Builders of model cars, model aircraft and small robots need an actuator that turns an arm to a commanded angle and holds it there. They want a standard-size digital servo with metal gears, since steering knocks strip plastic ones. It must drop into existing trays, take existing arms and plug into existing receivers. It works in dry conditions, with dust and vibration. Most of its life is spent at light load, with stalls of a few seconds.

It is a middle-priced product, bought against many rivals, so cost matters. The maker moulds small plastic parts, cuts fine gears and assembles by hand. Case moulds must open in a straight line, without side slides. The assembly benches have small presses, screwdrivers and soldering irons.

| Subject | Target or limit |
|---|---|
| Volume | 100,000 a year |
| Stall torque at 6 V | 0.98 N m, for seconds |
| Working torque | 0.33 N m |
| Speed at 6 V, unloaded | 500°/s |
| Commanded travel | 150°, with no damage from overrun |
| Free play at the output | 1° at most |
| Shortest arm | 10 mm |
| Supply | 4.8 to 6.0 V; 3 A at most through the plug |
| Lead | at least 240 mm, three-pole plug at 2.54 mm |
| Tray opening | 42 x 21 mm, with a slot for the lead at the output end |
| Tray screws | pattern 48.5 x 10 mm, 4.4 mm holes for rubber mounts |
| Output axis | on the long centreline, 14 mm inboard of the nearer holes |
| Depth below the tray face | 31 mm at most |
| Overall height | 50 mm at most |
| Arm fit | 25-tooth spline, 5.9 mm across, 4 mm exposed, M3 screw |
| Mass | 65 g at most |

---

**What a stall does to the shaft**

The hard case is a stall on the shortest arm: 0.98 N m / 10 mm = 98 N sideways at the spline. It comes on top of the tooth force inside. The working load is a third of that. The tray fixes the width, so every wheel, and the motor, must live inside about 18 mm.

**How much reduction, and in how many meshes**

A brushed motor of 17.1 x 18 mm fits that width. Wound to 2.5 ohm, it runs at 16,600 rpm at 6 V and stalls at 7 mN m. Reaching 500°/s (83 rpm) then takes 16,600 / 83 = 200:1. With 70 % efficiency in a greased train, 7 mN m x 199.7 x 0.7 = 0.98 N m. That leaves nothing for the train's drag, or for the voltage that the lead, bridge and fuse take.

I therefore have it wound with 13 % fewer turns of thicker wire, which fill the same space. Its resistance is 2.5 x 0.87 x 0.87 = 1.9 ohm. With 6 V at its tabs it runs at 16,600 / 0.87 = 19,000 rpm and stalls at 7 / 0.87 = 8 mN m. The lead, bridge and fuse may add 0.25 ohm between them. In the servo it then stalls at 8 x 1.9 / 2.15 = 7.1 mN m, or 0.99 N m at the output, and draws 6 / 2.15 = 2.8 A of the plug's 3 A, if they add all of it.

Three meshes would save a gear. The largest output wheel that fits has 42 teeth of module 0.4, 17.2 mm over the tips, and gives 3.23:1 on a 13-tooth pinion. The other two meshes would then need 7.9:1 each. On a 10-tooth pinion of module 0.3 that is a 79-tooth wheel, 23.7 mm across its pitch circle, which is wider than the tray opening. So there are four meshes: 10:50, 12:48, 11:34 and 13:42, together 199.7:1.

**Folding the train onto three axes**

Set out in a row, the four meshes would take 9 + 9 + 9 + 11 = 38 mm between first and last axis, before any wheel radius. The body is 40.5 mm long. I fold the train instead. The first and third gears share a centre pin at x = -0.75, the second gear turns above the motor at x = -9.75, and the output sits at x = 10.25. That is 20 mm from motor to output.

The price is a second gear that must straddle the motor's pinion. Its wheel is a bell, bored 7.2 mm, over a fixed 6.4 mm hood that carries the gear's short pin on a post. The hood is open on one side, where the first wheel reaches the motor pinion.

**Teeth: where brass ends**

At stall the wheels feel 4 N, 17 N, 49 N and 117 N at their pitch circles. Brass is drawn for the first two, driven by pinions of 42CrMo4 at about 30 HRC. But the second wheel's 1.7 mm of contact sees about 700 MPa at stall, and half-hard brass starts to yield at about 550. That wheel needs a harder metal, which isn't in the model yet. At the output, 124 N normal to the flank over 3.65 mm of contact gives about 1,350 MPa, and the third mesh gives about 1,300 MPa. Both meshes are therefore 16MnCr5, case hardened on both sides.

The pinions have only 10 to 13 teeth, so they are shifted outward and their wheels inward by the same amount. This limits undercut and keeps the centre distances standard. Wheels and pinions are turned and hobbed separately, because a hob cannot run out against a wheel beside the pinion. In the three compound gears the pinion's teeth are trimmed to a stub and pressed through a broached, toothed hole, so torque passes by shape and not by friction alone. The motor's own pinion relies on its press fit, a 1.485 mm bore on the 1.5 mm shaft.

The centre pin carries 124 N and 52 N between its end bushes: about 410 N mm on a 1.995 mm pin, or 530 MPa. It is hardened and ground 100Cr6. The third pinion turns on it through a phosphor bronze liner. Brass bushes spread the pin's load into the plastic.

**Holding the output upright**

The bearings' middles stand 7 mm apart, with the arm's force 5 mm above the upper one. Including the tooth force, each sees up to 180 N at stall and 60 N at working load. A plain upper bush at a friction of 0.1 would lose 180 N x 0.1 x 3 mm = 54 mN m, over 5 % of the torque, and its wear would become play. I use two ball bearings, 6 x 10 x 2.5 above and 5 x 9 x 2.5 below. The lower one sits inside the output gear on a hollow spigot, which saves height. An end float of 0.2 mm keeps the case screws from clamping them.

The output gear is headed, turned, hobbed and broached in one piece. Its weakest section, the 5.3 mm neck round the 3 mm screw hole, sees 37 MPa in torsion and 24 MPa in bending.

**Feedback and overrun**

A potentiometer geared off to the side would add backlash to the feedback. This one hangs under the deck on the output axis, and its shaft runs up through the spigot into a moulded acetal coupler. Shaft, coupler and pocket are all D-shaped, so they fit one way only.

A 2 mm spring pin in the output gear meets ribs in the top case 180° apart, 15° beyond the commanded travel at each end. At stall it presses with 0.98 N m / 6.2 mm = 158 N, about 43 MPa on the plastic. The pin sweeps on the side away from the third wheel, which shares its height.

**A case in three layers**

The motor goes in from below and the gears from above, so the deck between them must be open on both sides. That gives a middle case and two covers, all PA6-GF30, each moulded with a straight pull. The lead's notch lies at the middle case's rim for the same reason. Four 2 x 32 screws from below clamp all three layers. They leave 35.8 mm of long side unclamped beside the last mesh, so two 1.7 x 16 screws go in from above there.

**Board, wires and lead**

The board lies under the motor, nipped between ribs and ledges. The motor's tabs are soldered straight through it. A MOSFET bridge drives the motor, and the drive drops to a quarter after 2 s of stall. A plain reversal at full speed would draw about twice the stall current for an instant. The drive therefore brakes the motor through the bridge first, and adds reverse voltage only as the speed falls, so that this and the motor's own voltage stay within 6 V together. A reversal then draws no more than a stall, but takes slightly longer. A shorted board could burn, so a slow 1.5 A chip fuse stands in the supply line, beside the hole of the lead's red core. The potentiometer's three 35 mm wires end in a keyed plug, so the board can be connected outside the case. The 265 mm lead leaves through a moulded rubber strain relief. No wire crosses the moving joint.

**Putting it together**

1. Press the lower bush and short pin into the middle case. Fit potentiometer and motor from below.
2. Slide in the strain relief with its lead and board, plug in the potentiometer and solder the motor's tabs.
3. Lower the first gear between two flats, 0.25 mm clear of each. Slide it under the post, let it down into mesh with the motor's pinion and push in the centre pin.
4. Add the second gear, lower bearing, output gear and third gear, greasing each gear.
5. Lower the top case with its bearing and bushes. A 2.2 mm lip at the motor end guides it before the pins meet their bushes.
6. Fit the bottom cover, the six screws and the die-cut PET label.

For service, removing the six screws opens the gears. Replacing the motor or board means unsoldering.

**Check against the brief**

- Stall torque, 0.98 N m: not shown with a cool winding, as 0.99 N m rests on an assumed 70 % efficiency, and missed within the 2 s, as 15 W warms the winding and it then gives less. By how much is to be tested. A still lower resistance would pass 3 A, so the motor needs a stronger magnet, to be worked out with its maker; the model doesn't have it. A dry train may give only half, and full torque lasts 2 s before the drive drops.
- Working torque, 0.33 N m: to be tested for life and heat.
- Speed: to be tested with the train's drag. Before it, 19,000 rpm / 199.7 = 95 rpm, or 570°/s. That leaves 12 % for the drag, about 0.9 mN m at the motor. The stronger magnet would slow the motor in proportion, so torque and speed are to be worked out together.
- Travel: met, 150° inside 180° of stops. Freedom from damage isn't shown: the rotor's energy in a full-speed strike on the stops is to be worked out for ribs, pin and teeth, then tested.
- Steering knocks: not shown. Their torque is to be measured, and the teeth's roots calculated for it.
- Free play: to be tested. The teeth give about 0.4° and the whole is estimated at 0.8°.
- Shortest arm: to be tested. 180 N is about the static rating of bearings this small; if the bought ones are rated lower, larger ones must go in.
- Supply: 3 A at most isn't assured. The sum gives 2.8 A at stall and no more in a braked reversal, but counts on the full 0.25 ohm in lead, bridge and fuse; with less than 0.1 ohm there, the stall would pass 6 / 2.0 = 3 A. It is to be checked on the first motors, as a winding 10 % low in resistance would pass 3 A too. The drive needs a current limit, which it doesn't have yet. The fuse's rating is to be settled by test before release: it must carry repeated 2 s stalls, since steering is lost if it opens, but open on a lasting one.
- Lead and plug: met, 265 mm and three poles at 2.54 mm.
- Tray opening: met, 40.5 x 20.2 mm; the strain relief stands out 1.3 mm at the slot.
- Tray screws, output axis and arm fit: met as given.
- Depth: met, 27.7 mm. Height: met, 44.2 mm.
- Mass: met, 55.6 g.
- Straight-pull case moulds: met. Draft leaves the middle case 0.2 mm inside the top case at the upper seam.
- Volume: the processes suit 100,000 a year. Cost: not costed; parts, moulds and hand assembly are to be priced before release.

The seams have locating lips but no seals, and the ball bearings are open. Dust and vibration are therefore to be tested, and this servo is not for wet use. If dust gets in at the shaft, the upper bearing must be a shielded one.

design.py (build123d, millimetres) builds the pieces and their assembly, and ends with product, the parts list, where each made piece names the folder of its shop programs. Its other words: bodies: what moves as one, the first standing still; joins: how the copies of a body hold; joints: a tree, each at 0 in the pose drawn; stops: copies that meet at the end of a range; couples: gears, screws, belts and cables; cables: drawn only; order: each copy with the way it comes from, and how far; show: about six seconds of the product at work; yearly: how many are made in a year; spec: the ratings, loads, sizes and flows of such a product; drives: what moves each axis; tolerances: datums, sizes and fits that matter, by piece. Part 1 of 2:

FILE: design.py
"""Standard-size digital servo: brushed motor, 200:1 metal spur train, ball-raced 25-tooth output."""
from collections import namedtuple
from math import acos, cos, degrees, pi, radians, sin, tan

from build123d import *


UP = (Align.CENTER, Align.CENTER, Align.MIN)
DOWN = (Align.CENTER, Align.CENTER, Align.MAX)
FLIP = (180, 0, 0)

# ---- Case; heights are from the floor
LENGTH, WIDTH, HEIGHT = 40.5, 20.2, 44.2
LOWER_SEAM, UPPER_SEAM, SHOULDER, TOP = 5.1, 27.7, 35.8, 38.0
WALL, PIN_DRAFT = 1.1, 0.6
DRAFT = 0.5  # the middle case leans in from the lower seam, and so stands 0.2 inside the top case
TOP_CORNER_R, CORNER_R, EDGE_R, FOOT_R, NOTCH_EDGE_R = 0.6, 1.0, 0.2, 0.8, 0.5
LIP_T, LIP_H, LIP_PLAY, LIP_LEAD = 0.9, 1.0, 0.03, 1.5  # locating lips
PILOT_H = 2.2  # round the motor end the lip is higher, and guides the top case before the gear pins meet their bushes
LEAD_IN, SMALL_LEAD_IN = 0.3, 0.2  # chamfers of bores, seats and ends; the small one where the rim is thin
GAP = 0.1  # between faces that must not touch

# Mounting tabs: standard servo pattern, 48.5 x 10
TAB_SPAN, TAB_T, TAB_R = 54.8, 2.4, 2.2
MOUNT_X, MOUNT_Y, MOUNT_D, MOUNT_SLOT = 48.5, 10, 4.4, 2.3
GUSSET_T, GUSSET_H, GUSSET_TOE = 0.9, 4.2, 26.9

# Crown, output boss and label
CROWN_R, CROWN_LEAN, RAMP_RUN = 9.8, 4, 3.2
BOSS_D, BOSS_TOP, CAP_D, CAP_TOP, CAP_R, SHAFT_HOLE_D = 12.9, 39.3, 11.1, 40.2, 0.4, 6.2
RIBS, RIB_T, RIB_REACH, RIB_TOE = 6, 0.9, 9.4, 0.2
LAND_X, LAND_L, LAND_W, LAND_H = -15.0, 3.4, 17.8, 0.2
LABEL_X, LABEL_L, LABEL_W, LABEL_R, LABEL_T = -7.1, 11.8, 16.6, 1.5, 0.1

# ---- Gear train, 199.7:1; pinions are shifted out and wheels in by the same amount
Gear = namedtuple("Gear", "module teeth shift")
PRESSURE_ANGLE = 20
MOTOR_PINION, WHEEL_1 = Gear(0.3, 10, 0.4), Gear(0.3, 50, -0.4)
PINION_1, WHEEL_2 = Gear(0.3, 12, 0.4), Gear(0.3, 48, -0.4)
PINION_2, WHEEL_3 = Gear(0.4, 11, 0.35), Gear(0.4, 34, -0.35)
PINION_3, OUTPUT_WHEEL = Gear(0.4, 13, 0.5), Gear(0.4, 42, -0.5)
BACKLASH = 0.02  # off each tooth; the moulds are tuned until the shafts' centres hold 0.03


def tip_d(gear):
    return gear.module * (gear.teeth + 2 + 2 * gear.shift)


def root_d(gear):
    return gear.module * (gear.teeth - 2.5 + 2 * gear.shift)


def centres(pinion, wheel):
    return pinion.module * (pinion.teeth + wheel.teeth) / 2


OUTPUT_X = LENGTH / 2 - 10
CENTRE_X = OUTPUT_X - centres(PINION_3, OUTPUT_WHEEL)
MOTOR_X = CENTRE_X - centres(MOTOR_PINION, WHEEL_1)
TRAVEL = 180

# Compound gears: the pinion's teeth, trimmed to a stub, are pressed through the wheel
WHEEL_1_Z, WHEEL_1_T, PINION_1_L, STUB_1_D, WHEEL_1_HOLE = 25.7, 1.0, 3.3, 3.8, 3.3
WHEEL_2_Z, WHEEL_2_T, PINION_2_L, STUB_2_D, WHEEL_2_HOLE = 27.1, 1.7, 4.0, 4.6, 3.9
WHEEL_3_Z, WHEEL_3_T, PINION_3_L, STUB_3_D, WHEEL_3_HOLE = 33.4, 2.0, 6.3, 5.4, 4.7
BELL_D, BELL_BORE, BELL_H, BELL_ROOF, BELL_EDGE = 9.4, 7.2, 5.8, 1.5, 0.4
STUB_PRESS, STUB_PLAY, STUB_PROUD = 0.02, 0.01, 0.05  # tight over the trimmed tips, with play across each tooth
PINION_1_Z = WHEEL_1_Z - STUB_PROUD
PINION_2_Z = WHEEL_2_Z + BELL_H - BELL_ROOF - STUB_PROUD
PINION_3_TOP = WHEEL_3_Z + WHEEL_3_T + STUB_PROUD
MOTOR_PINION_L, MOTOR_PINION_BORE, MOTOR_PINION_BAND = 2.2, 1.485, 0.004

# Gear pins, captive between blind seats, and their knurled bushes
# The pins, ground to 2 g6, are a push fit in their bushes and have 0.015 of play in the gears. Lost motion at the output is 0.8 deg, half of it in the teeth.
PIN_D, PIN_BORE, BUSH_BORE = 1.995, 2.01, 2.0
POST_BORE = PIN_D - 0.02
HARD_BORE = 2.03  # of the second pinion, with room for what hardening moves
CENTRE_PIN_L, SHORT_PIN_L, SHORT_PIN_Z = 13.1, 7.5, 29.55
BUSH_D, BUSH_L, BUSH_SEAT, BUSH_BOSS_D = 3.5, 1.7, 3.47, 5.4  # the knurl's crests stand 0.05 proud of the bush
DECK_BUSH_Z, TOP_BUSH_Z = PINION_1_Z - BUSH_L, 35.5

# The hardened third pinion runs in a bronze liner, which is sized with a ball once it is pressed in; its proud end is the thrust face
LINER_SEAT, LINER_PRESS, LINER_PROUD = 3.0, 0.025, 0.1
LINER_L = PINION_3_L + LINER_PROUD

# Output gear; the spline is the standard 25T servo spline, a straight-flanked V serration 5.9 across, with an M3 arm screw
SPLINE_TEETH, SPLINE_D, SPLINE_ROOT_D, SPLINE_L, SPLINE_LAND = 25, 5.9, 5.37, 4.5, 0.08  # the land is that of crest and root
ARM_SCREW_D, ARM_SCREW_DEPTH, ARM_SCREW_SINK = 3, 6, 3.6
ARM_TAP_DRILL, ARM_DRILL_DEPTH = 2.5, 7.5
OUTPUT_Z, OUTPUT_T, HUB_D = 29.0, 3.8, 7.0
RELIEF_D, RELIEF_H, JOURNAL_TAPER = 7.8, 0.2, 0.3
SPLINE_NECK_D, SPLINE_NECK_L = 5.3, 0.7  # the broach runs out into it
POCKET_D, POCKET_FLAT, POCKET_R, POCKET_H = 5.2, 1.9, 1.25, 2.6  # a D for the coupler, its flat opposite the stop pin

# The stop pin is a spring pin in a drilled hole, so that it doesn't distort the bearing's seat beside it
STOP_PIN_D, STOP_PIN_L, STOP_PIN_R, STOP_PIN_Z = 2, 6, 6.2, 29.5
STOP_PIN_WALL, STOP_PIN_TAPER, STOP_PIN_SLOT = 0.4, 0.45, 0.24

# Stops in the top case: each cradles the pin and is braced to the sleeve of a top screw
STOP_T, STOP_FACE, STOP_INNER, STOP_Z = 2.0, 0.55, 4.6, 33.3
BUTTRESS_T, BUTTRESS_Y, BUTTRESS_L = 1.3, 6.4, 5.2

# Coupler: a D outside and inside, so that it fits one way only; crush ribs grip the potentiometer's shaft without play
COUPLER_H, COUPLER_PRESS, COUPLER_PLAY, COUPLER_BAND = 2.5, 0.06, 0.1, 0.04
CRUSH_R, CRUSH_BITE, CRUSH_LEAD, CRUSH_PITCH = 0.3, 0.045, 0.4, 1.4

# Open ball bearings MR106 and MR95
Bearing = namedtuple("Bearing", "bore outside width ring")
UPPER_BEARING, LOWER_BEARING = Bearing(6, 10, 2.5, 0.65), Bearing(5, 9, 2.5, 0.55)
UPPER_SEAT_D, SPIGOT_D = UPPER_BEARING.outside - 0.03, LOWER_BEARING.bore + 0.04  # the standing rings are a light press in the plastic
JOURNAL_D, LOWER_SEAT_D = UPPER_BEARING.bore - 0.01, LOWER_BEARING.outside + 0.005  # the turning rings are a push fit on ground steel
UPPER_BEARING_Z, BEARING_RING_D, BEARING_RELIEF_D, BEARING_RELIEF_H = 36.0, 12.6, 8.4, 0.5
END_FLOAT = 0.2  # the case screws can't clamp the bearings through the shaft
HUB_TOP = UPPER_BEARING_Z - END_FLOAT

# Middle case inside
DECK, DECK_T, LOW_WALL, POST_R = 25.4, 1.3, 1.05, 2.0
HOOD_R, HOOD_FLAT, HOOD_TOP, WINDOW_TOP, PINION_ROOM_D = 3.2, 1.1, 29.8, 28.7, 4.56
PIN_POST_D, PIN_POST_TOP = 4.0, PINION_2_Z - GAP
POST_FLAT, SHOULDER_FLAT = 1.6, 2.55  # the first wheel goes down between these flats, 0.25 clear of each
SPIGOT_BORE, SPIGOT_RIB_T, SPIGOT_RIB_REACH, SPIGOT_RIB_STEP = 3.3, 1.3, 8.4, 0.4
CRADLE_R, CRADLE_T, CRADLE_FROM, CRADLE_Z = 8.65, 1.2, 4.0, 12.0
NOSE_SEAT, NOSE_RING_D, MOTOR_PAD_W = 6.2, 8.4, 4.4
MOTOR_SCREW_SEAT, MOTOR_SCREW_SINK_D = 24.9, 3.7
POT_RING_D, POT_RING_Z, SMALL_BOSS_D = 7.3, 21.5, 3.7
CEILING = TOP - 1.2

# Motor, 17 mm can
MOTOR_FACE, MOTOR_D, MOTOR_L = 22.9, 17.1, 18
NOSE_D, NOSE_H, TAIL_D, TAIL_H = 6.15, 1.6, 4.8, 2.0
MOTOR_SHAFT_D, MOTOR_SHAFT_L = 1.5, 4.4
MOTOR_HOLES, MOTOR_THREAD_L, MOTOR_TABS = 10.2, 2.5, 12.1
KEY_HOLE_AT, KEY_HOLE_D = (-3.75, -4.6), 2.0  # the third hole in its face takes a peg, which sets screw holes and polarity
PEG_D, PEG_H, PEG_BOSS_D = 1.9, 1.0, 3.2
MOTOR_TAB_W, MOTOR_TAB_T, MOTOR_TAB_L, MOTOR_TAB_BASE = 1.6, 0.3, 2.0, 0.4

# Potentiometer
POT_FACE, POT_D, POT_H, POT_BUSH_D, POT_BUSH_H = 19.5, 10, 4.5, 5, 3.5
POT_HOLES, POT_EAR_W, POT_EAR_T = 13.6, 3.4, 0.8
POT_SHAFT_D, POT_FLAT, POT_SHAFT_L, POT_FLAT_L = 3, 1.0, 14.6, 3.0  # at mid travel the flat faces the lugs
POT_LUG_X, POT_LUG_PITCH, POT_LUG_DROP = -5.6, 2.5, 5.7
COUPLER_Z = OUTPUT_Z + LOWER_BEARING.width + RELIEF_H + POCKET_H - COUPLER_H

# Screws: diameter, length, head diameter, head height
Screw = namedtuple("Screw", "d length head_d head_h")
TOP_SCREW, CASE_SCREW = Screw(1.7, 16, 3.2, 1.4), Screw(2, 32, 3.5, 1.0)
MOTOR_SCREW, POT_SCREW = Screw(2, 4, 3.5, 1.3), Screw(1.7, 5, 3.2, 1.4)
TOP_SCREW_X, TOP_SCREW_Y, TOP_SCREW_SEAT, TOP_SCREW_SINK_D = 3.45, 8.1, 37.2, 3.7
SLEEVE_R, SMALL_CLEAR, SMALL_PILOT, TOP_SCREW_BOSS_Z = 1.75, 1.85, 1.35, 19.6
CASE_SCREW_X, CASE_SCREW_Y, NOTCH_H, NOTCH_R = 17.9, 7.9, 1.4, 2.4
CASE_CLEAR, CASE_PILOT, TIP_ROOM = 2.2, 1.6, 0.7

# Bottom cover inside and control board
FLOOR_T, COVER_DRAFT = 1.2, 0.7
TONGUE_XS, TONGUE_L, TONGUE_T, END_TONGUE_Y, END_TONGUE_L = (-3, 9), 3.0, 0.8, 4.8, 1.6
BOARD_L, BOARD_W, BOARD_T, BOARD_NOTCH_R, BOARD_CORNER_R = 35.8, 15.8, 1.0, 2.4, 0.6
BOARD_TOP = MOTOR_FACE - MOTOR_L - MOTOR_TAB_BASE
BOARD_Z = BOARD_TOP - BOARD_T
BOARD_TAIL_HOLE, BOARD_TAB_HOLE, LEAD_HOLE = 5.6, 1.8, 1.0
LEAD_PAD_X, LEAD_PAD_PITCH = 13.6, 2.4
FUSE_X, FUSE_L, FUSE_W, FUSE_H = 10, 3.2, 1.6, 1.0  # beside the hole of the lead's red core

# The case screws clamp the board between four ribs of the middle case and four ledges of the cover
CLAMP_XS, CLAMP_Y, CLAMP_T, CLAMP_NIP = (TOP_SCREW_X, 12.4), 7.0, 0.9, 0.04

# Keyed socket and plug of the potentiometer (JST SH, 3 poles at 1.0), and the service loop of its 35 mm wires
SOCKET_X, SOCKET_Y, SOCKET_L, SOCKET_W, SOCKET_H, SOCKET_PITCH = 1.4, 3.7, 5.0, 2.9, 4.25, 1.0
POT_PLUG_L, POT_PLUG_W, POT_PLUG_H, POT_PLUG_NOSE_W, POT_PLUG_NOSE_H, POT_PLUG_GRIP = 4.0, 2.8, 2.05, 1.8, 2.95, 0.02
POT_WIRE_D, POT_WIRE_BEND, LOOP_X, LOOP_R = 0.6, 2.2, 12, 4.4

# Lead, strain relief and plug (universal servo plug, 3 poles at 2.54)
LEAD_D, LEAD_BEND = 1.3, 4.5
NECK_W, NECK_H, FLANGE, FLANGE_T, RELIEF_L, RELIEF_TAPER = 5.8, 4.6, 0.5, 0.9, 1.3, 15
NECK_SQUEEZE, LEAD_GRIP = 0.6, 0.2  # the notch squeezes the rubber, and the rubber the lead, which is bonded into it
LEAD_Z = LOWER_SEAM + NECK_H / 2
NECK_L = 1.15
NECK_X = LENGTH / 2 - NECK_L
LEAD_EXIT = LENGTH / 2 + RELIEF_L
COIL_Y, COIL_R, COIL_PITCH, COIL_QUARTERS = 25, 7.5, 1.5, 14
COIL_X = LEAD_EXIT + LEAD_BEND - COIL_R
PLUG_X, PLUG_Y = -2, 10.4
PLUG_L, PLUG_W, PLUG_T, PLUG_PITCH = 14.2, 7.9, 2.7, 2.54

CASE_SCREWS = [(x * CASE_SCREW_X, y * CASE_SCREW_Y) for x in (-1, 1) for y in (-1, 1)]
TOP_SCREWS = [(TOP_SCREW_X, y * TOP_SCREW_Y) for y in (-1, 1)]
MOTOR_SCREWS = [(MOTOR_X, y * MOTOR_HOLES / 2) for y in (-1, 1)]
POT_SCREWS = [(OUTPUT_X, y * POT_HOLES / 2) for y in (-1, 1)]
PIN_PLACES = [(CENTRE_X, 0), (MOTOR_X, 0)]
PEG_AT = (MOTOR_X + KEY_HOLE_AT[0], KEY_HOLE_AT[1])


def level(z):
    return Plane.XY.offset(z)


def at_height(places, z):
    return [(x, y, z) for x, y in places]


def polar(r, angle):
    return r * cos(angle), r * sin(angle)


# ---- Sketches and features that several pieces share


def half_tooth(gear, r, play=0):
    """Half the angle that an involute tooth fills at radius r, thickened by play."""
    pressure = radians(PRESSURE_ANGLE)
    pitch_r = gear.module * gear.teeth / 2
    thickness = gear.module * (pi / 2 + 2 * gear.shift * tan(pressure)) - BACKLASH + play
    roll = acos(min(1, pitch_r * cos(pressure) / r))
    return thickness / (2 * pitch_r) + tan(pressure) - pressure - tan(roll) + roll


def toothed(gear, outside_d=None, inside_d=None, play=0):
    """Outline of a spur gear with one tooth on +X, between two diameters."""
    tip, root = (outside_d or tip_d(gear)) / 2, (inside_d or root_d(gear)) / 2
    radii = [root + (tip - root) * k / 4 for k in range(5)]
    step = 2 * pi / gear.teeth
    rising = [polar(r, -half_tooth(gear, r, play)) for r in radii]
    falling = [polar(r, half_tooth(gear, r, play)) for r in radii]
    with BuildLine() as tooth:
        Spline(*rising)
        ThreePointArc(rising[-1], (tip, 0), falling[-1])
        Spline(*falling)
        ThreePointArc(falling[0], polar(root, step / 2), polar(root, step - half_tooth(gear, root, play)))
    with BuildSketch() as outline:
        make_face([edge.rotate(Axis.Z, degrees(n * step)) for n in range(gear.teeth) for edge in tooth.edges()])
    return outline.sketch


def spline_flank(beyond):
    """Root and crest of the +Y flank of the spline's groove on +X; it runs on past the crest by the fraction beyond of its length."""
    root = Vector(SPLINE_ROOT_D / 2, SPLINE_LAND / 2)
    crest = Vector(polar(SPLINE_D / 2, pi / SPLINE_TEETH - SPLINE_LAND / SPLINE_D))
    crest += (crest - root) * beyond
    return (root.X, root.Y), (crest.X, crest.Y)


def d_shape(d, flat, corner_r=0):
    """A circle with a flat toward -X, at that distance from its centre."""
    with BuildSketch() as outline:
        Circle(d / 2)
        with Locations((-flat, 0)):
            Rectangle(d, d, align=(Align.MAX, Align.CENTER), mode=Mode.SUBTRACT)
        if corner_r:
            fillet(outline.vertices().group_by(Axis.X)[0], corner_r)
    return outline.sketch


def mouth(d, lead=LEAD_IN):
    """The lead-in of a bore that runs from z = 0 along +Z."""
    with BuildPart() as funnel:
        Cone(d / 2 + lead, d / 2, lead, align=UP)
    return funnel.part


def room(length, width, post_r):
    """A rectangle less the four corner posts of the case screws."""
    beyond = 3
    with BuildSketch() as outline:
        Rectangle(length, width)
        with GridLocations(2 * (CASE_SCREW_X + beyond), 2 * (CASE_SCREW_Y + beyond), 2, 2):
            RectangleRounded(2 * (post_r + beyond), 2 * (post_r + beyond), post_r, mode=Mode.SUBTRACT)
    return outline.sketch


def cored(d, depth):
    """A core pin's hole along +Z, with its draft: d across at its far end."""
    with BuildPart() as hole:
        Cone(d / 2 + depth * tan(radians(PIN_DRAFT)), d / 2, depth, align=UP)
    return hole.part


def rib(profile, thickness):
    """A drafted rib along +X, from its side profile of (x, z) corners."""
    xs, zs = zip(*profile)
    with BuildPart() as web:
        with BuildSketch(level(min(zs))):
            with Locations(((min(xs) + max(xs)) / 2, 0)):
                Rectangle(max(xs) - min(xs) + 1, thickness)
        extrude(amount=max(zs) - min(zs) + 0.5, taper=2 * DRAFT)
        with BuildSketch(Plane.XZ):
            Polygon(*profile, align=None)
        extrude(amount=thickness, both=True, mode=Mode.INTERSECT)
    return web.part


def crown(inset):
    """The raised roof over the gears: round at the output, with a ramp at the motor end."""
    r, foot = CROWN_R - inset, SHOULDER - inset
    start = -LENGTH / 2 + EDGE_R + inset
    with BuildPart() as roof:
        with BuildSketch(level(foot)):
            with Locations((OUTPUT_X, 0)):
                Circle(r)
                Rectangle(LENGTH, 2 * r, align=(Align.MAX, Align.CENTER))
        extrude(amount=TOP - SHOULDER, taper=CROWN_LEAN)
        with BuildSketch(Plane.XZ):
            Polygon((start, foot), (LENGTH, foot), (LENGTH, TOP - inset), (start + RAMP_RUN, TOP - inset), align=None)
        extrude(amount=WIDTH, both=True, mode=Mode.INTERSECT)
        fillet([edge for edge in roof.edges() if edge.center().Z > foot + GAP], EDGE_R)
    return roof.part


def gear_room():
    """The hollow of the top case, without its ceiling bosses."""
    with BuildPart() as hollow:
        with BuildSketch(level(UPPER_SEAM)):
            add(room(LENGTH - 2 * WALL, WIDTH - 2 * WALL, POST_R))
            with Locations(*TOP_SCREWS):
                Circle(SLEEVE_R, mode=Mode.SUBTRACT)
        extrude(amount=CEILING - UPPER_SEAM, taper=DRAFT)
        with BuildPart(mode=Mode.INTERSECT):
            Box(LENGTH, WIDTH, SHOULDER - WALL, align=UP)
            add(crown(WALL))
    return hollow.part


def lower_room():
    """The hollow of the middle case under the deck, without its bosses."""
    with BuildPart() as hollow:
        with BuildSketch(level(LOWER_SEAM)):
            add(room(LENGTH - 2 * LOW_WALL, WIDTH - 2 * LOW_WALL, POST_R))
        extrude(amount=DECK - DECK_T - LOWER_SEAM, taper=DRAFT)
    return hollow.part


# ---- Case


def make_top_case():
    tab_top = UPPER_SEAM + TAB_T
    with BuildPart() as case:
        # Tabs, body and gussets
        with BuildSketch(level(UPPER_SEAM)):
            RectangleRounded(TAB_SPAN, WIDTH, TAB_R)
        extrude(amount=TAB_T, taper=DRAFT)
        fillet(case.edges().group_by(Axis.Z)[-1], EDGE_R)
        with BuildSketch(level(UPPER_SEAM)):
            with GridLocations(MOUNT_X, MOUNT_Y, 2, 2):
                Circle(MOUNT_D / 2)
            with GridLocations(TAB_SPAN, MOUNT_Y, 2, 2):
                Rectangle(TAB_SPAN - MOUNT_X, MOUNT_SLOT)
        extrude(amount=TAB_T, mode=Mode.SUBTRACT)
        with BuildSketch(level(UPPER_SEAM)):
            RectangleRounded(LENGTH, WIDTH, TOP_CORNER_R)
        extrude(amount=SHOULDER - UPPER_SEAM, taper=DRAFT)
        fillet(case.edges().group_by(Axis.Z)[-1], EDGE_R / 2)
        gusset = rib([(LENGTH / 2 - EDGE_R, tab_top), (GUSSET_TOE, tab_top), (LENGTH / 2 - EDGE_R, tab_top + GUSSET_H)], GUSSET_T)
        with PolarLocations(0, 2):
            add(gusset)

        # Crown, land and ribbed output boss
        add(crown(0))
        with Locations((LAND_X, 0, TOP)):
            Box(LAND_L, LAND_W, LAND_H, align=UP)
        with BuildSketch(level(TOP)):
            with Locations((OUTPUT_X, 0)):
                Circle(BOSS_D / 2)
        extrude(amount=BOSS_TOP - TOP, taper=2)
        with BuildSketch(level(BOSS_TOP)):
            with Locations((OUTPUT_X, 0)):
                Circle(CAP_D / 2)
        extrude(amount=CAP_TOP - BOSS_TOP, taper=2)
        fillet(case.edges().group_by(Axis.Z)[-1], CAP_R)
        brace = rib([(CAP_D / 2 + EDGE_R, TOP), (RIB_REACH, TOP), (RIB_REACH, TOP + RIB_TOE), (BOSS_D / 2 - EDGE_R / 2, BOSS_TOP), (CAP_D / 2 + EDGE_R, BOSS_TOP)], RIB_T)
        with Locations((OUTPUT_X, 0)):
            with PolarLocations(0, RIBS):
                add(brace)

        # Gear room with bearing ring, bush bosses and the two stops
        add(gear_room(), mode=Mode.SUBTRACT)
        with BuildSketch(level(CEILING)):
            with Locations((OUTPUT_X, 0)):
                Circle(BEARING_RING_D / 2)
            with Locations(((MOTOR_X + OUTPUT_X) / 2, 0)):
                Rectangle(OUTPUT_X - MOTOR_X, WALL)
        extrude(amount=UPPER_BEARING_Z - CEILING)
        with Locations(*at_height(PIN_PLACES, CEILING)):
            Cylinder(BUSH_BOSS_D / 2, CEILING - TOP_BUSH_Z - GAP, align=DOWN)
        stop_l = CROWN_R - WALL / 2 - STOP_INNER
        with BuildSketch(level(CEILING)):
            with Locations((OUTPUT_X - STOP_FACE, 0)):
                with GridLocations(0, 2 * STOP_INNER + stop_l, 1, 2):
                    Rectangle(STOP_T, stop_l, align=(Align.MAX, Align.CENTER))
                with GridLocations(0, 2 * BUTTRESS_Y, 1, 2):
                    Rectangle(BUTTRESS_L, BUTTRESS_T, align=(Align.MAX, Align.CENTER))
        extrude(amount=CEILING - STOP_Z, dir=(0, 0, -1), taper=DRAFT)
        with Locations((OUTPUT_X, STOP_PIN_R, STOP_Z), (OUTPUT_X, -STOP_PIN_R, STOP_Z)):
            add(cored(STOP_PIN_D, UPPER_BEARING_Z - STOP_Z), mode=Mode.SUBTRACT)

        # Bearing and bush seats
        with Locations((OUTPUT_X, 0, UPPER_BEARING_Z)):
            Cylinder(UPPER_SEAT_D / 2, UPPER_BEARING.width, align=UP, mode=Mode.SUBTRACT)
            Cylinder(UPPER_SEAT_D / 2 + LEAD_IN, UPPER_BEARING_Z - STOP_Z, align=DOWN, mode=Mode.SUBTRACT)
            add(mouth(UPPER_SEAT_D), mode=Mode.SUBTRACT)
            Cylinder(BEARING_RELIEF_D / 2, UPPER_BEARING.width + BEARING_RELIEF_H, align=UP, mode=Mode.SUBTRACT)
            Cylinder(SHAFT_HOLE_D / 2, CAP_TOP - UPPER_BEARING_Z, align=UP, mode=Mode.SUBTRACT)
        with Locations(*at_height(PIN_PLACES, TOP_BUSH_Z)):
            Cylinder(BUSH_SEAT / 2, BUSH_L, align=UP, mode=Mode.SUBTRACT)
        with Locations(*at_height(PIN_PLACES, TOP_BUSH_Z + GAP)):
            add(mouth(BUSH_SEAT), mode=Mode.SUBTRACT)

        # Screw holes
        with Locations(*at_height(TOP_SCREWS, TOP)):
            Hole(TOP_SCREW_SINK_D / 2, TOP - TOP_SCREW_SEAT)
        with Locations(*at_height(TOP_SCREWS, UPPER_SEAM)):
            add(cored(SMALL_CLEAR, TOP_SCREW_SEAT - UPPER_SEAM), mode=Mode.SUBTRACT)
        with Locations(*at_height(CASE_SCREWS, UPPER_SEAM)):
            Cylinder(CASE_PILOT / 2, NOTCH_H + CASE_SCREW.length + TIP_ROOM - UPPER_SEAM, align=UP, mode=Mode.SUBTRACT)
            Cone(CASE_CLEAR / 2, CASE_PILOT / 2, TIP_ROOM, align=UP, mode=Mode.SUBTRACT)
    return case.part


def make_middle_case():
    under_deck = DECK - DECK_T
    lip_l, lip_w, lip_r = LENGTH - 2 * (WALL + LIP_PLAY), WIDTH - 2 * (WALL + LIP_PLAY), POST_R + LIP_PLAY
    tray = room(lip_l - 2 * LIP_T, lip_w - 2 * LIP_T, lip_r + LIP_T)
    mid_wall, pilot_land = WIDTH - LOW_WALL, PILOT_H - LEAD_IN - GAP / 2
    with BuildPart() as case:
        with BuildSketch(level(LOWER_SEAM)):
            RectangleRounded(LENGTH, WIDTH, CORNER_R)
        extrude(amount=UPPER_SEAM - LOWER_SEAM, taper=DRAFT)
        add(lower_room(), mode=Mode.SUBTRACT)

        # Locating lip with its pilot, and the gear tray
        with BuildPart():
            with BuildSketch(level(UPPER_SEAM)):
                add(room(lip_l, lip_w, lip_r))
            extrude(amount=PILOT_H, taper=LIP_LEAD)
            with BuildSketch(level(UPPER_SEAM)):
                Rectangle(lip_l + 2 * pilot_land, lip_w + 2 * pilot_land)
            extrude(amount=PILOT_H, taper=45, mode=Mode.INTERSECT)
            with Locations((MOTOR_X, 0, UPPER_SEAM + LIP_H)):
                Box(LENGTH, WIDTH, PILOT_H, align=(Align.MIN, Align.CENTER, Align.MIN), mode=Mode.SUBTRACT)
            with Locations((TOP_SCREW_X, 0, UPPER_SEAM)):
                Box(2 * (SLEEVE_R + 2 * GAP), WIDTH, LIP_H, align=UP, mode=Mode.SUBTRACT)
        with BuildSketch(level(UPPER_SEAM + PILOT_H)):
            add(tray)
        extrude(amount=UPPER_SEAM + PILOT_H - DECK, dir=(0, 0, -1), taper=DRAFT, mode=Mode.SUBTRACT)
        with Locations(*at_height(TOP_SCREWS, DECK)):
            Cylinder((SMALL_CLEAR + GAP) / 2, UPPER_SEAM - DECK, align=UP, mode=Mode.SUBTRACT)

        # Under the deck: motor pad with its peg, cradle, potentiometer seat and screw bosses
        with BuildSketch(level(under_deck)):
            with Locations((MOTOR_X, 0)):
                Circle(NOSE_RING_D / 2)
                SlotCenterToCenter(MOTOR_HOLES, MOTOR_PAD_W, rotation=90)
            with Locations(PEG_AT):
                Circle(PEG_BOSS_D / 2)
        extrude(amount=MOTOR_FACE - under_deck)
        with Locations((*PEG_AT, MOTOR_FACE)):
            Cylinder(PEG_D / 2, PEG_H, align=DOWN)
        chamfer(case.edges(Select.LAST).group_by(Axis.Z)[0], LEAD_IN)
        with BuildSketch(level(under_deck)):
            with Locations((MOTOR_X, 0)):
                Circle(CRADLE_R + CRADLE_T)
            with Locations((MOTOR_X + CRADLE_FROM, 0)):
                Rectangle(1.5 * CRADLE_T, WIDTH, align=(Align.MIN, Align.CENTER))
                Rectangle(LENGTH, mid_wall, align=(Align.MIN, Align.CENTER), mode=Mode.INTERSECT)
            with Locations((MOTOR_X, 0)):
                Circle(CRADLE_R, mode=Mode.SUBTRACT)
        extrude(amount=under_deck - CRADLE_Z, dir=(0, 0, -1), taper=1.5 * DRAFT)
        with Locations((CENTRE_X, 0, under_deck)):
            Cylinder(BUSH_BOSS_D / 2, under_deck - MOTOR_FACE - 2 * GAP, align=DOWN)
        with Locations((OUTPUT_X, 0, under_deck)):
            Cylinder(POT_RING_D / 2, under_deck - POT_RING_Z, align=DOWN)
        with BuildSketch(level(under_deck)):
            with Locations((OUTPUT_X, 0)):
                Rectangle(SMALL_BOSS_D, mid_wall)
                Rectangle(2 * SMALL_BOSS_D, POT_HOLES, mode=Mode.SUBTRACT)
            with Locations(*POT_SCREWS):
                Circle(SMALL_BOSS_D / 2)
        extrude(amount=under_deck - POT_FACE, dir=(0, 0, -1), taper=DRAFT)
        with BuildSketch(level(under_deck)):
            with Locations(*TOP_SCREWS):
                Circle(SMALL_BOSS_D / 2)
            Rectangle(LENGTH, mid_wall, mode=Mode.INTERSECT)
        extrude(amount=under_deck - TOP_SCREW_BOSS_Z, dir=(0, 0, -1), taper=2 * DRAFT)

        # Ribs down the side walls; their feet reach into the cover and bear on the board
        with BuildSketch(level(LOWER_SEAM)):
            add(clamps(mid_wall / 2))
        extrude(amount=under_deck - LOWER_SEAM, taper=-DRAFT)
        with BuildSketch(level(LOWER_SEAM)):
            add(clamps(WIDTH / 2 - WALL - GAP))
        extrude(amount=BOARD_TOP - LOWER_SEAM)

        # Hood over the motor pinion, open toward the first wheel, with the post of the short pin
        with BuildSketch(level(DECK)):
            with Locations((MOTOR_X, 0)):
                Circle(HOOD_R)
            with Locations((MOTOR_X + HOOD_FLAT, 0)):
                Rectangle(HOOD_R, 2 * HOOD_R, align=(Align.MIN, Align.CENTER), mode=Mode.SUBTRACT)
        extrude(amount=HOOD_TOP - DECK, taper=2 * DRAFT)
        with BuildSketch(level(WINDOW_TOP)):
            with Locations((MOTOR_X, 0)):
                Circle(PIN_POST_D / 2)
            with Locations((MOTOR_X + POST_FLAT, 0)):
                Rectangle(WALL, WIDTH, align=(Align.MIN, Align.CENTER), mode=Mode.SUBTRACT)
        extrude(amount=PIN_POST_TOP - WINDOW_TOP, taper=2 * DRAFT)
        add(pinion_room(), mode=Mode.SUBTRACT)
        with Locations((MOTOR_X, 0, SHORT_PIN_Z)):
            Cylinder(POST_BORE / 2, PIN_POST_TOP - SHORT_PIN_Z, align=UP, mode=Mode.SUBTRACT)
        with Locations((MOTOR_X, 0, PIN_POST_TOP)):
            add(mouth(POST_BORE, SMALL_LEAD_IN), rotation=FLIP, mode=Mode.SUBTRACT)

        # Seat of the centre bush, and the spigot of the lower bearing, ribbed to three walls
        with Locations((CENTRE_X, 0, DECK)):
            Cylinder(BUSH_BOSS_D / 2, DECK_BUSH_Z + BUSH_L - GAP - DECK, align=UP)
        with Locations((CENTRE_X, 0, DECK_BUSH_Z)):
            Cylinder(BUSH_SEAT / 2, BUSH_L, align=UP, mode=Mode.SUBTRACT)
        with Locations((CENTRE_X, 0, DECK_BUSH_Z + BUSH_L - GAP)):
            add(mouth(BUSH_SEAT), rotation=FLIP, mode=Mode.SUBTRACT)
        spigot_r, spigot_h = SPIGOT_D / 2, OUTPUT_Z + LOWER_BEARING.width - GAP - DECK
        shoulder_r = LOWER_BEARING.bore / 2 + LOWER_BEARING.ring
        brace = rib([(SPIGOT_BORE / 2, DECK), (SPIGOT_RIB_REACH, DECK), (SPIGOT_RIB_REACH, OUTPUT_Z - SPIGOT_RIB_STEP),
                     (SPIGOT_BORE / 2, OUTPUT_Z - SPIGOT_RIB_STEP)], SPIGOT_RIB_T)
        with Locations((OUTPUT_X, 0)):
            with PolarLocations(0, 3, start_angle=-90, angular_range=270):
                add(brace)
        with BuildSketch(level(DECK)):
            with Locations((OUTPUT_X, 0)):
                add(d_shape(2 * shoulder_r, SHOULDER_FLAT))
        extrude(amount=OUTPUT_Z - DECK)
        with Locations((OUTPUT_X, 0, DECK)):
            Cylinder(spigot_r, spigot_h, align=UP)
        chamfer(case.edges().filter_by(GeomType.CIRCLE).filter_by(lambda e: abs(e.radius - spigot_r) < 1e-6).sort_by(Axis.Z)[-1], LEAD_IN)
        with Locations((OUTPUT_X, 0, under_deck)):
            add(cored(SPIGOT_BORE, spigot_h + DECK_T), mode=Mode.SUBTRACT)
            Cylinder(POT_BUSH_D / 2 + LIP_PLAY, under_deck - POT_RING_Z, align=DOWN, mode=Mode.SUBTRACT)
        with Locations((OUTPUT_X, 0, POT_RING_Z)):
            add(mouth(POT_BUSH_D + 2 * LIP_PLAY), mode=Mode.SUBTRACT)

        # Screw holes and the notch of the strain relief
        half_way = cored(CASE_CLEAR, (UPPER_SEAM - LOWER_SEAM) / 2)
        with Locations(*at_height(CASE_SCREWS, LOWER_SEAM)):
            add(half_way, mode=Mode.SUBTRACT)
        with Locations(*at_height(CASE_SCREWS, UPPER_SEAM)):
            add(half_way, rotation=FLIP, mode=Mode.SUBTRACT)
        with Locations(*at_height(TOP_SCREWS, DECK)):
            Hole(SMALL_PILOT / 2, DECK - TOP_SCREW_SEAT + TOP_SCREW.length + TIP_ROOM)
        with Locations(*at_height(MOTOR_SCREWS, DECK)):
            Hole(CASE_CLEAR / 2, DECK - MOTOR_FACE)
        with Locations(*at_height(MOTOR_SCREWS, MOTOR_SCREW_SEAT)):
            Cylinder(MOTOR_SCREW_SINK_D / 2, DECK - MOTOR_SCREW_SEAT, align=UP, mode=Mode.SUBTRACT)
        with Locations(*at_height(POT_SCREWS, POT_FACE)):
            Cylinder(SMALL_PILOT / 2, POT_SCREW.length - POT_EAR_T + TIP_ROOM, align=UP, mode=Mode.SUBTRACT)
        add(lead_notch(), mode=Mode.SUBTRACT)
    return case.part


def clamps(outer_y):
    """The four places at which the board is clamped, from its edge out to outer_y."""
    with BuildSketch() as pads:
        with Locations(*[(x, 0) for x in CLAMP_XS]):
            with GridLocations(0, CLAMP_Y + outer_y, 1, 2):
                Rectangle(CLAMP_T, outer_y - CLAMP_Y)
    return pads.sketch


def lead_notch():
    with BuildPart() as notch:
        with BuildSketch(level(LOWER_SEAM)):
            with Locations((LENGTH / 2, 0)):
                Rectangle(4 * WALL, NECK_W)
        extrude(amount=NECK_H, taper=2 * DRAFT)
    return notch.part


def pinion_room():
    """The seat of the motor's nose and the room of its pinion."""
    seat_top = MOTOR_FACE + NOSE_H + GAP
    with BuildPart() as hollow:
        with Locations((MOTOR_X, 0, MOTOR_FACE)):
            Cylinder(NOSE_SEAT / 2, seat_top - MOTOR_FACE, align=UP)
            add(mouth(NOSE_SEAT))
        with BuildSketch(level(seat_top)):
            with Locations((MOTOR_X, 0)):
                Circle(PINION_ROOM_D / 2)
        extrude(amount=WINDOW_TOP - seat_top, taper=3)
    return hollow.part


def cover_blank():
    """The outside of the bottom cover, with its four screw notches."""
    with BuildPart() as blank:
        with BuildSketch(level(LOWER_SEAM)):
            RectangleRounded(LENGTH, WIDTH, CORNER_R)
        extrude(amount=LOWER_SEAM, dir=(0, 0, -1), taper=COVER_DRAFT)
        fillet(blank.edges().group_by(Axis.Z)[0], FOOT_R)
        with BuildSketch():
            Rectangle(LENGTH, WIDTH)
            add(room(LENGTH, WIDTH, NOTCH_R), mode=Mode.SUBTRACT)
        extrude(amount=NOTCH_H, mode=Mode.SUBTRACT)
        seats = blank.faces().filter_by(Plane.XY).filter_by_position(Axis.Z, GAP, NOTCH_H + GAP)
        fillet([edge for edge in seats.edges() if edge.is_interior is False], NOTCH_EDGE_R)
    return blank.part


def make_bottom_cover():
    inner_l, inner_w = LENGTH - 2 * WALL, WIDTH - 2 * WALL
    seat_top = NOTCH_H + WALL
    tongue_x, tongue_y = LENGTH / 2 - LOW_WALL - LIP_PLAY, WIDTH / 2 - LOW_WALL - LIP_PLAY
    with BuildPart() as cover:
        add(cover_blank())
        with BuildPart(mode=Mode.SUBTRACT):
            with BuildSketch(level(LOWER_SEAM)):
                add(room(inner_l, inner_w, POST_R))
            extrude(amount=LOWER_SEAM - FLOOR_T, dir=(0, 0, -1), taper=COVER_DRAFT)
            with BuildSketch():
                Rectangle(LENGTH, WIDTH)
                add(room(LENGTH, WIDTH, NOTCH_R + WALL), mode=Mode.SUBTRACT)
            extrude(amount=seat_top, mode=Mode.SUBTRACT)

        # Tongues that locate it in the middle case, and ledges for the board
        with BuildSketch(level(FLOOR_T)):
            with Locations(*[(x, 0) for x in TONGUE_XS]):
                with GridLocations(0, 2 * tongue_y - TONGUE_T + 2 * LIP_PLAY, 1, 2):
                    Rectangle(TONGUE_L, TONGUE_T)
            with GridLocations(2 * tongue_x - TONGUE_T + 2 * LIP_PLAY, 2 * END_TONGUE_Y, 2, 2):
                Rectangle(TONGUE_T, END_TONGUE_L)
        extrude(amount=LOWER_SEAM + LIP_H - FLOOR_T, taper=DRAFT)
        chamfer(cover.edges().group_by(Axis.Z)[-1], SMALL_LEAD_IN)
        with BuildSketch(level(FLOOR_T)):
            add(clamps((WIDTH - WALL) / 2))
        extrude(amount=BOARD_Z + CLAMP_NIP - FLOOR_T)
        with Locations(*at_height(CASE_SCREWS, LOWER_SEAM)):
            Hole(CASE_CLEAR / 2, LOWER_SEAM)
    return cover.part


def make_label():
    with BuildPart() as label:
        with BuildSketch():
            RectangleRounded(LABEL_L, LABEL_W, LABEL_R)
        extrude(amount=LABEL_T)
    return label.part


def make_strain_relief():
    """Origin on the lead's axis, in the inner face of the end wall."""
    with BuildPart() as relief:
        with BuildSketch(Plane.YZ):
            RectangleRounded(NECK_W + NECK_SQUEEZE, NECK_H + NECK_SQUEEZE, 2 * FLANGE)
        extrude(amount=NECK_L)
        with BuildSketch(Plane.YZ):
            RectangleRounded(NECK_W + 2 * FLANGE, NECK_H + 2 * FLANGE, 2 * FLANGE)
        extrude(amount=-FLANGE_T)
        with BuildSketch(Plane.YZ.offset(NECK_L)):
            RectangleRounded(NECK_W + 2 * FLANGE, NECK_H + 2 * FLANGE, 2 * FLANGE)
        extrude(amount=RELIEF_L, taper=RELIEF_TAPER)
        with BuildSketch(Plane.YZ):
            SlotCenterToCenter(2 * LEAD_D, LEAD_D - LEAD_GRIP)
        extrude(amount=NECK_L + RELIEF_L, both=True, mode=Mode.SUBTRACT)
    return relief.part


# ---- Gear train


def make_output_gear():
    top, hub_top = HEIGHT - OUTPUT_Z, HUB_TOP - OUTPUT_Z
    recess_r, recess_h = LOWER_SEAT_D / 2, LOWER_BEARING.width
    seat_r, spline_r = JOURNAL_D / 2, SPLINE_D / 2
    seat_top = hub_top + END_FLOAT + UPPER_BEARING.width
    (root_x, root_y), (out_x, out_y) = spline_flank(0.1)
    with BuildPart() as gear:
        with BuildSketch(Plane.XZ):
            Polygon((0, OUTPUT_T), (HUB_D / 2, OUTPUT_T), (HUB_D / 2, hub_top), (seat_r, hub_top), (seat_r, seat_top), (spline_r, seat_top + JOURNAL_TAPER),
                    (spline_r, top - LEAD_IN), (spline_r - LEAD_IN, top), (0, top), align=None)
        revolve(axis=Axis.Z)
        with BuildSketch(level(top - SPLINE_L)):
            Circle(HUB_D / 2)
            Circle(SPLINE_NECK_D / 2, mode=Mode.SUBTRACT)
        extrude(amount=-SPLINE_NECK_L, mode=Mode.SUBTRACT)
        with BuildSketch(level(top)):
            with PolarLocations(0, SPLINE_TEETH):
                Polygon((root_x, root_y), (root_x, -root_y), (out_x, -out_y), (out_x, out_y), align=None)
        extrude(amount=-SPLINE_L, mode=Mode.SUBTRACT)
        extrude(toothed(OUTPUT_WHEEL), amount=OUTPUT_T, dir=(0, 0, 1))

        # Underside: bearing recess, coupler pocket and the stop pin's hole
        Cylinder(recess_r, recess_h, align=UP, mode=Mode.SUBTRACT)
        add(mouth(LOWER_SEAT_D), mode=Mode.SUBTRACT)
        Cylinder(RELIEF_D / 2, recess_h + RELIEF_H, align=UP, mode=Mode.SUBTRACT)
        with BuildSketch(level(recess_h + RELIEF_H)):
            add(d_shape(POCKET_D, POCKET_FLAT, POCKET_R))
        extrude(amount=POCKET_H, mode=Mode.SUBTRACT)
        with Locations((STOP_PIN_R, 0, OUTPUT_T)):
            Hole(STOP_PIN_D / 2, OUTPUT_T)

        # Tapped hole of the arm screw
        with Locations((0, 0, top)):
            CounterSinkHole(ARM_SCREW_D / 2, ARM_SCREW_SINK / 2, ARM_SCREW_DEPTH, 90)
            Hole(ARM_TAP_DRILL / 2, ARM_DRILL_DEPTH)
    return gear.part


def stub_hole(pinion, stub_d, hole_d, top):
    """The toothed hole of a wheel; the pinion enters at top."""
    with BuildPart() as hole:
        extrude(toothed(pinion, stub_d - STUB_PRESS, hole_d, STUB_PLAY), amount=top, dir=(0, 0, 1))
        with Locations((0, 0, top)):
            add(mouth(hole_d), rotation=FLIP)
    return hole.part


def flat_wheel(gear, thickness, pinion, stub_d, hole_d):
    with BuildPart() as wheel:
        extrude(toothed(gear), amount=thickness, dir=(0, 0, 1))
        add(stub_hole(pinion, stub_d, hole_d, thickness), mode=Mode.SUBTRACT)
    return wheel.part


def make_first_wheel():
    return flat_wheel(WHEEL_1, WHEEL_1_T, PINION_1, STUB_1_D, WHEEL_1_HOLE)


def make_second_wheel():
    with BuildPart() as wheel:
        extrude(toothed(WHEEL_2), amount=WHEEL_2_T, dir=(0, 0, 1))
        Cylinder(BELL_D / 2, BELL_H, align=UP)
        chamfer(wheel.edges().group_by(Axis.Z)[-1], BELL_EDGE)
        Cylinder(BELL_BORE / 2, BELL_H - BELL_ROOF, align=UP, mode=Mode.SUBTRACT)
        add(stub_hole(PINION_2, STUB_2_D, WHEEL_2_HOLE, BELL_H), mode=Mode.SUBTRACT)
    return wheel.part


def make_third_wheel():
    return flat_wheel(WHEEL_3, WHEEL_3_T, PINION_3, STUB_3_D, WHEEL_3_HOLE)


def stub_pinion(gear, length, stub_d, wheel_t, bore):
    """A pinion that stands on its stub."""
    stub_r, stub_l = stub_d / 2, wheel_t + STUB_PROUD
    with BuildPart() as pinion:
        extrude(toothed(gear), amount=length, dir=(0, 0, 1))
        with BuildSketch(Plane.XZ):
            Polygon((stub_r - LEAD_IN, 0), (stub_d, 0), (stub_d, stub_l), (stub_r, stub_l), (stub_r, LEAD_IN), align=None)
        revolve(axis=Axis.Z, mode=Mode.SUBTRACT)
        Cylinder(bore / 2, length, align=UP, mode=Mode.SUBTRACT)
        with Locations(Location(), Location((0, 0, length), FLIP)):
            add(mouth(bore), mode=Mode.SUBTRACT)
    return pinion.part


def make_first_pinion():
    return stub_pinion(PINION_1, PINION_1_L, STUB_1_D, WHEEL_1_T, PIN_BORE)


def make_second_pinion():
    return stub_pinion(PINION_2, PINION_2_L, STUB_2_D, BELL_ROOF, HARD_BORE)


def make_third_pinion():
    return stub_pinion(PINION_3, PINION_3_L, STUB_3_D, WHEEL_3_T, LINER_SEAT)


def make_pinion_liner():
    """The end that leads into the pinion is up; the thrust face is at z = 0."""
    with BuildPart() as liner:
        Cylinder((LINER_SEAT + LINER_PRESS) / 2, LINER_L, align=UP)
        chamfer(liner.edges().group_by(Axis.Z)[-1], SMALL_LEAD_IN)
        Cylinder(PIN_BORE / 2, LINER_L, align=UP, mode=Mode.SUBTRACT)
        add(mouth(PIN_BORE, SMALL_LEAD_IN), mode=Mode.SUBTRACT)
    return liner.part


def make_motor_pinion():
    with BuildPart() as pinion:
        extrude(toothed(MOTOR_PINION), amount=MOTOR_PINION_L, dir=(0, 0, 1))
        Cylinder(MOTOR_PINION_BORE / 2, MOTOR_PINION_L, align=UP, mode=Mode.SUBTRACT)
        add(mouth(MOTOR_PINION_BORE, SMALL_LEAD_IN), mode=Mode.SUBTRACT)
    return pinion.part


def gear_pin(length):
    with BuildPart() as pin:
        Cylinder(PIN_D / 2, length, align=UP)
        chamfer(pin.edges().filter_by(GeomType.CIRCLE), LEAD_IN)
    return pin.part


def make_centre_pin():
    return gear_pin(CENTRE_PIN_L)


def make_short_pin():
    return gear_pin(SHORT_PIN_L)


def make_pin_bush():
    """The end that leads into the plastic is up; the mouth that takes the pin is at z = 0."""
    with BuildPart() as bush:
        Cylinder(BUSH_D / 2, BUSH_L, align=UP)
        chamfer(bush.edges().group_by(Axis.Z)[-1], SMALL_LEAD_IN)
        Cylinder(BUSH_BORE / 2, BUSH_L, align=UP, mode=Mode.SUBTRACT)
        add(mouth(BUSH_BORE), mode=Mode.SUBTRACT)
    return bush.part

def make_coupler():
    """The potentiometer's shaft enters at z = 0; the funnel there turns its flat into line."""
    stand_off = CRUSH_R - CRUSH_BITE
    with BuildPart() as bead:
        with BuildSketch(Plane.XZ):
            Polygon((0, LEAD_IN), (CRUSH_R / 2, LEAD_IN), (CRUSH_R, LEAD_IN + CRUSH_LEAD), (CRUSH_R, COUPLER_H), (0, COUPLER_H), align=None)
        revolve(axis=Axis.Z)
    with BuildPart() as coupler:
        extrude(d_shape(POCKET_D + COUPLER_PRESS, POCKET_FLAT + COUPLER_PRESS / 2, POCKET_R + COUPLER_PRESS / 2), amount=COUPLER_H)
        chamfer(coupler.edges().group_by(Axis.Z)[-1], LEAD_IN)
        extrude(d_shape(POT_SHAFT_D + COUPLER_PLAY, POT_FLAT + COUPLER_PLAY / 2), amount=COUPLER_H, mode=Mode.SUBTRACT)
        chamfer(coupler.faces().sort_by(Axis.Z)[0].inner_wires()[0].edges(), LEAD_IN)
        with Locations((-POT_FLAT - stand_off, CRUSH_PITCH / 2), (-POT_FLAT - stand_off, -CRUSH_PITCH / 2), (POT_SHAFT_D / 2 + stand_off, 0)):
            add(bead.part)
    return coupler.part


def board_outline():
    with BuildSketch() as outline:
        add(room(BOARD_L, BOARD_W, BOARD_NOTCH_R))
        fillet(outline.vertices(), BOARD_CORNER_R)
    return outline.sketch


def make_control_board():
    with BuildPart() as board:
        extrude(board_outline(), amount=BOARD_T)
        with Locations((MOTOR_X, 0, BOARD_T)):
            Hole(BOARD_TAIL_HOLE / 2)
            with GridLocations(0, MOTOR_TABS, 1, 2):
                Hole(BOARD_TAB_HOLE / 2)
        with Locations((LEAD_PAD_X, 0, BOARD_T)):
            with GridLocations(0, LEAD_PAD_PITCH, 1, 3):
                Hole(LEAD_HOLE / 2)
    return board.part


# ---- Bought parts


def make_stop_pin():
    """Its slot lies in the line of the load."""
    with BuildPart() as pin:
        Cylinder(STOP_PIN_D / 2, STOP_PIN_L, align=UP)
        chamfer(pin.edges().filter_by(GeomType.CIRCLE), STOP_PIN_TAPER, STOP_PIN_WALL / 2, reference=pin.faces().filter_by(GeomType.CYLINDER)[0])
        Cylinder(STOP_PIN_D / 2 - STOP_PIN_WALL, STOP_PIN_L, align=UP, mode=Mode.SUBTRACT)
        Box(STOP_PIN_SLOT, STOP_PIN_D, STOP_PIN_L, align=(Align.CENTER, Align.MAX, Align.MIN), mode=Mode.SUBTRACT)
    return pin.part


def make_inner_ring(bearing):
    with BuildPart() as ring:
        Cylinder(bearing.bore / 2 + bearing.ring, bearing.width, align=UP)
        Cylinder(bearing.bore / 2, bearing.width, align=UP, mode=Mode.SUBTRACT)
    return ring.part


def make_outer_ring(bearing):
    cage_sink = 0.15
    with BuildPart() as ring:
        Cylinder(bearing.outside / 2, bearing.width, align=UP)
        Cylinder(bearing.outside / 2 - bearing.ring, bearing.width, align=UP, mode=Mode.SUBTRACT)
        with Locations((0, 0, cage_sink)):
            Cylinder(bearing.outside / 2 - bearing.ring, bearing.width - 2 * cage_sink, align=UP)
        Cylinder(bearing.bore / 2 + bearing.ring + 0.03, bearing.width, align=UP, mode=Mode.SUBTRACT)
    return ring.part


def make_motor_can():
    with BuildPart() as can:
        Cylinder(MOTOR_D / 2, MOTOR_L, align=DOWN)
        fillet(can.edges().filter_by(GeomType.CIRCLE), 0.4)
        Cylinder(NOSE_D / 2, NOSE_H, align=UP)
        with Locations((0, 0, -MOTOR_L)):
            Cylinder(TAIL_D / 2, TAIL_H, align=DOWN)
            with GridLocations(0, MOTOR_TABS, 1, 2):
                Box(2 * MOTOR_TAB_W, MOTOR_TAB_W, MOTOR_TAB_BASE, align=DOWN)
                Box(MOTOR_TAB_W, MOTOR_TAB_T, MOTOR_TAB_L, align=DOWN)
        with GridLocations(0, MOTOR_HOLES, 1, 2):
            Cylinder(MOTOR_SCREW.d / 2, MOTOR_THREAD_L, align=DOWN, mode=Mode.SUBTRACT)
        with Locations(KEY_HOLE_AT):
            Cylinder(KEY_HOLE_D / 2, MOTOR_THREAD_L, align=DOWN, mode=Mode.SUBTRACT)
        with Locations((0, 0, NOSE_H)):
            Hole(MOTOR_SHAFT_D / 2 + 0.02, NOSE_H + MOTOR_L + 0.1)
    return can.part


def make_motor_shaft():
    with BuildPart() as shaft:
        with Locations((0, 0, MOTOR_SHAFT_L)):
            Cylinder(MOTOR_SHAFT_D / 2, MOTOR_SHAFT_L + MOTOR_L, align=DOWN)
        chamfer(shaft.edges().group_by(Axis.Z)[-1], SMALL_LEAD_IN)
    return shaft.part


def make_potentiometer_body():
    with BuildPart() as body:
        Cylinder(POT_D / 2, POT_H, align=DOWN)
        Cylinder(POT_BUSH_D / 2, POT_BUSH_H, align=UP)
        with BuildSketch():
            SlotCenterToCenter(POT_HOLES, POT_EAR_W, rotation=90)
            with GridLocations(0, POT_HOLES, 1, 2):
                Circle(SMALL_CLEAR / 2, mode=Mode.SUBTRACT)
        extrude(amount=-POT_EAR_T)
        with Locations((POT_LUG_X / 2 - 0.3, 0, -POT_EAR_T)):
            Box(-POT_LUG_X, 3 * POT_LUG_PITCH, POT_EAR_T, align=DOWN)
        with Locations((POT_LUG_X, 0, -POT_EAR_T)):
            with GridLocations(0, POT_LUG_PITCH, 1, 3):
                Box(0.3, 1.2, POT_LUG_DROP - POT_EAR_T, align=DOWN)
        with Locations((0, 0, POT_BUSH_H)):
            Hole(POT_SHAFT_D / 2 + 0.02, POT_BUSH_H + POT_H / 2 + 0.05)
    return body.part


def make_potentiometer_shaft():
    with BuildPart() as shaft:
        with Locations((0, 0, POT_SHAFT_L - POT_FLAT_L)):
            Cylinder(POT_SHAFT_D / 2, POT_SHAFT_L - POT_FLAT_L + POT_H / 2, align=DOWN)
        with BuildSketch(level(POT_SHAFT_L - POT_FLAT_L)):
            add(d_shape(POT_SHAFT_D, POT_FLAT))
        extrude(amount=POT_FLAT_L)
        chamfer(shaft.edges().group_by(Axis.Z)[-1], LEAD_IN)
    return shaft.part


def plug_nose(grip):
    """The part of the potentiometer's plug that enters the socket, with its two key ribs."""
    key = 0.4
    with BuildSketch() as section:
        Rectangle(POT_PLUG_NOSE_W + grip, POT_PLUG_L + grip)
        with Locations((-POT_PLUG_NOSE_W / 2, 0)):
            with GridLocations(0, POT_PLUG_L - 2 * key, 1, 2):
                Rectangle(key, key)
    return section.sketch


def make_potentiometer_socket():
    """It stands on z = 0, with its solder tails toward +X."""
    with BuildPart() as socket:
        Box(SOCKET_W, SOCKET_L, SOCKET_H, align=UP)
        with Locations((SOCKET_W / 2, 0)):
            with GridLocations(0, SOCKET_PITCH, 1, 3):
                Box(1.4, 0.2, 0.2, align=UP)
        with BuildSketch(level(SOCKET_H)):
            add(plug_nose(0))
        extrude(amount=-POT_PLUG_NOSE_H, mode=Mode.SUBTRACT)
    return socket.part


def make_potentiometer_plug():
    """Its shoulder is at z = 0."""
    with BuildPart() as plug:
        extrude(plug_nose(POT_PLUG_GRIP), amount=-POT_PLUG_NOSE_H)
        chamfer(plug.edges().group_by(Axis.Z)[0], GAP)
        Box(POT_PLUG_W, SOCKET_L, POT_PLUG_H, align=UP)
        with Locations((0, 0, POT_PLUG_H)):
            with GridLocations(0, SOCKET_PITCH, 1, 3):
                Hole(POT_WIRE_D / 2 + GAP, POT_PLUG_H / 2)
    return plug.part


def make_fuse():
    """It lies on z = 0."""
    with BuildPart() as fuse:
        Box(FUSE_L, FUSE_W, FUSE_H, align=UP)
    return fuse.part


def make_screw(screw, point):
    """Pan head with a cross recess; point is the length of the tapered end."""
    r, head_r = screw.d / 2, screw.head_d / 2
    with BuildPart() as part:
        with BuildSketch(Plane.XZ) as section:
            Polygon((0, -screw.length), (r - 0.4 * point, -screw.length), (r, point - screw.length), (r, 0), (head_r, 0), (head_r, screw.head_h), (0, screw.head_h), align=None)
            fillet(section.vertices().group_by(Axis.Y)[-1].sort_by(Axis.X)[-1], 0.28 * screw.head_h)
        revolve(axis=Axis.Z)
        with BuildPart(mode=Mode.SUBTRACT):
            with Locations((0, 0, screw.head_h)):
                with PolarLocations(0, 2, angular_range=180):
                    Box(screw.head_d, 0.27 * screw.d, screw.head_h, align=DOWN)
                Cone(0.15 * screw.d, 0.36 * screw.d, 0.8 * screw.head_h, align=DOWN)
                Cone(0.25 * screw.d, 0.65 * screw.d, 0.8 * screw.head_h, align=DOWN, mode=Mode.INTERSECT)
    return part.part


def make_plug():
    """The lead enters at x = 0."""
    with BuildPart() as plug:
        Box(PLUG_L, PLUG_W, PLUG_T, align=(Align.MIN, Align.CENTER, Align.MIN))
        chamfer(plug.edges().filter_by(Axis.X).group_by(Axis.Z)[-1], 0.5)
        with GridLocations(0, PLUG_PITCH, 1, 3):
            with Locations((PLUG_L, 0, PLUG_T / 2)):
                Box(12, 0.9, 0.9, mode=Mode.SUBTRACT)
            with Locations((0, 0, PLUG_T / 2)):
                Box(2, 1.7, 1.7, mode=Mode.SUBTRACT)
            with Locations((0.4 * PLUG_L, 0, PLUG_T)):
                Box(3, 1.4, 0.8, mode=Mode.SUBTRACT)
    return plug.part


# ---- Assembly

FIRST_PHASE = 180 / PINION_1.teeth
MOTOR_PHASE = (180 - FIRST_PHASE * WHEEL_1.teeth) / MOTOR_PINION.teeth
FIRST_GEAR_ASIDE = (MOTOR_X + POST_FLAT + OUTPUT_X - SHOULDER_FLAT) / 2 - CENTRE_X
FIRST_GEAR_LIFT = (MOTOR_FACE + MOTOR_SHAFT_L + WINDOW_TOP - WHEEL_1_T) / 2 - WHEEL_1_Z

if __name__ == "__main__":
    bush = make_pin_bush()
    case_screw, top_screw = make_screw(CASE_SCREW, 1.6), make_screw(TOP_SCREW, 1.3)
    motor_screw, pot_screw = make_screw(MOTOR_SCREW, 0.3), make_screw(POT_SCREW, 1.3)
    assembly = Compound(children=[
        Location((0, 0, 0)) * make_middle_case(),  # Middle case-1
        Location((0, 0, 0)) * make_top_case(),  # Top case-1
        Location((0, 0, 0)) * make_bottom_cover(),  # Bottom cover-1
        Location((LABEL_X, 0, TOP)) * make_label(),  # Label-1
        Location((OUTPUT_X, 0, OUTPUT_Z)) * make_output_gear(),  # Output gear-1
        Location((OUTPUT_X + STOP_PIN_R, 0, STOP_PIN_Z)) * make_stop_pin(),  # Stop pin-1
        Location((OUTPUT_X, 0, COUPLER_Z)) * make_coupler(),  # Coupler-1
        Location((OUTPUT_X, 0, UPPER_BEARING_Z)) * make_inner_ring(UPPER_BEARING),  # Upper bearing inner ring-1
        Location((OUTPUT_X, 0, UPPER_BEARING_Z)) * make_outer_ring(UPPER_BEARING),  # Upper bearing outer ring-1
        Location((OUTPUT_X, 0, OUTPUT_Z)) * make_inner_ring(LOWER_BEARING),  # Lower bearing inner ring-1
        Location((OUTPUT_X, 0, OUTPUT_Z)) * make_outer_ring(LOWER_BEARING),  # Lower bearing outer ring-1
        Location((CENTRE_X, 0, WHEEL_3_Z + WHEEL_3_T), (0, 180, 0)) * make_third_wheel(),  # Third wheel-1
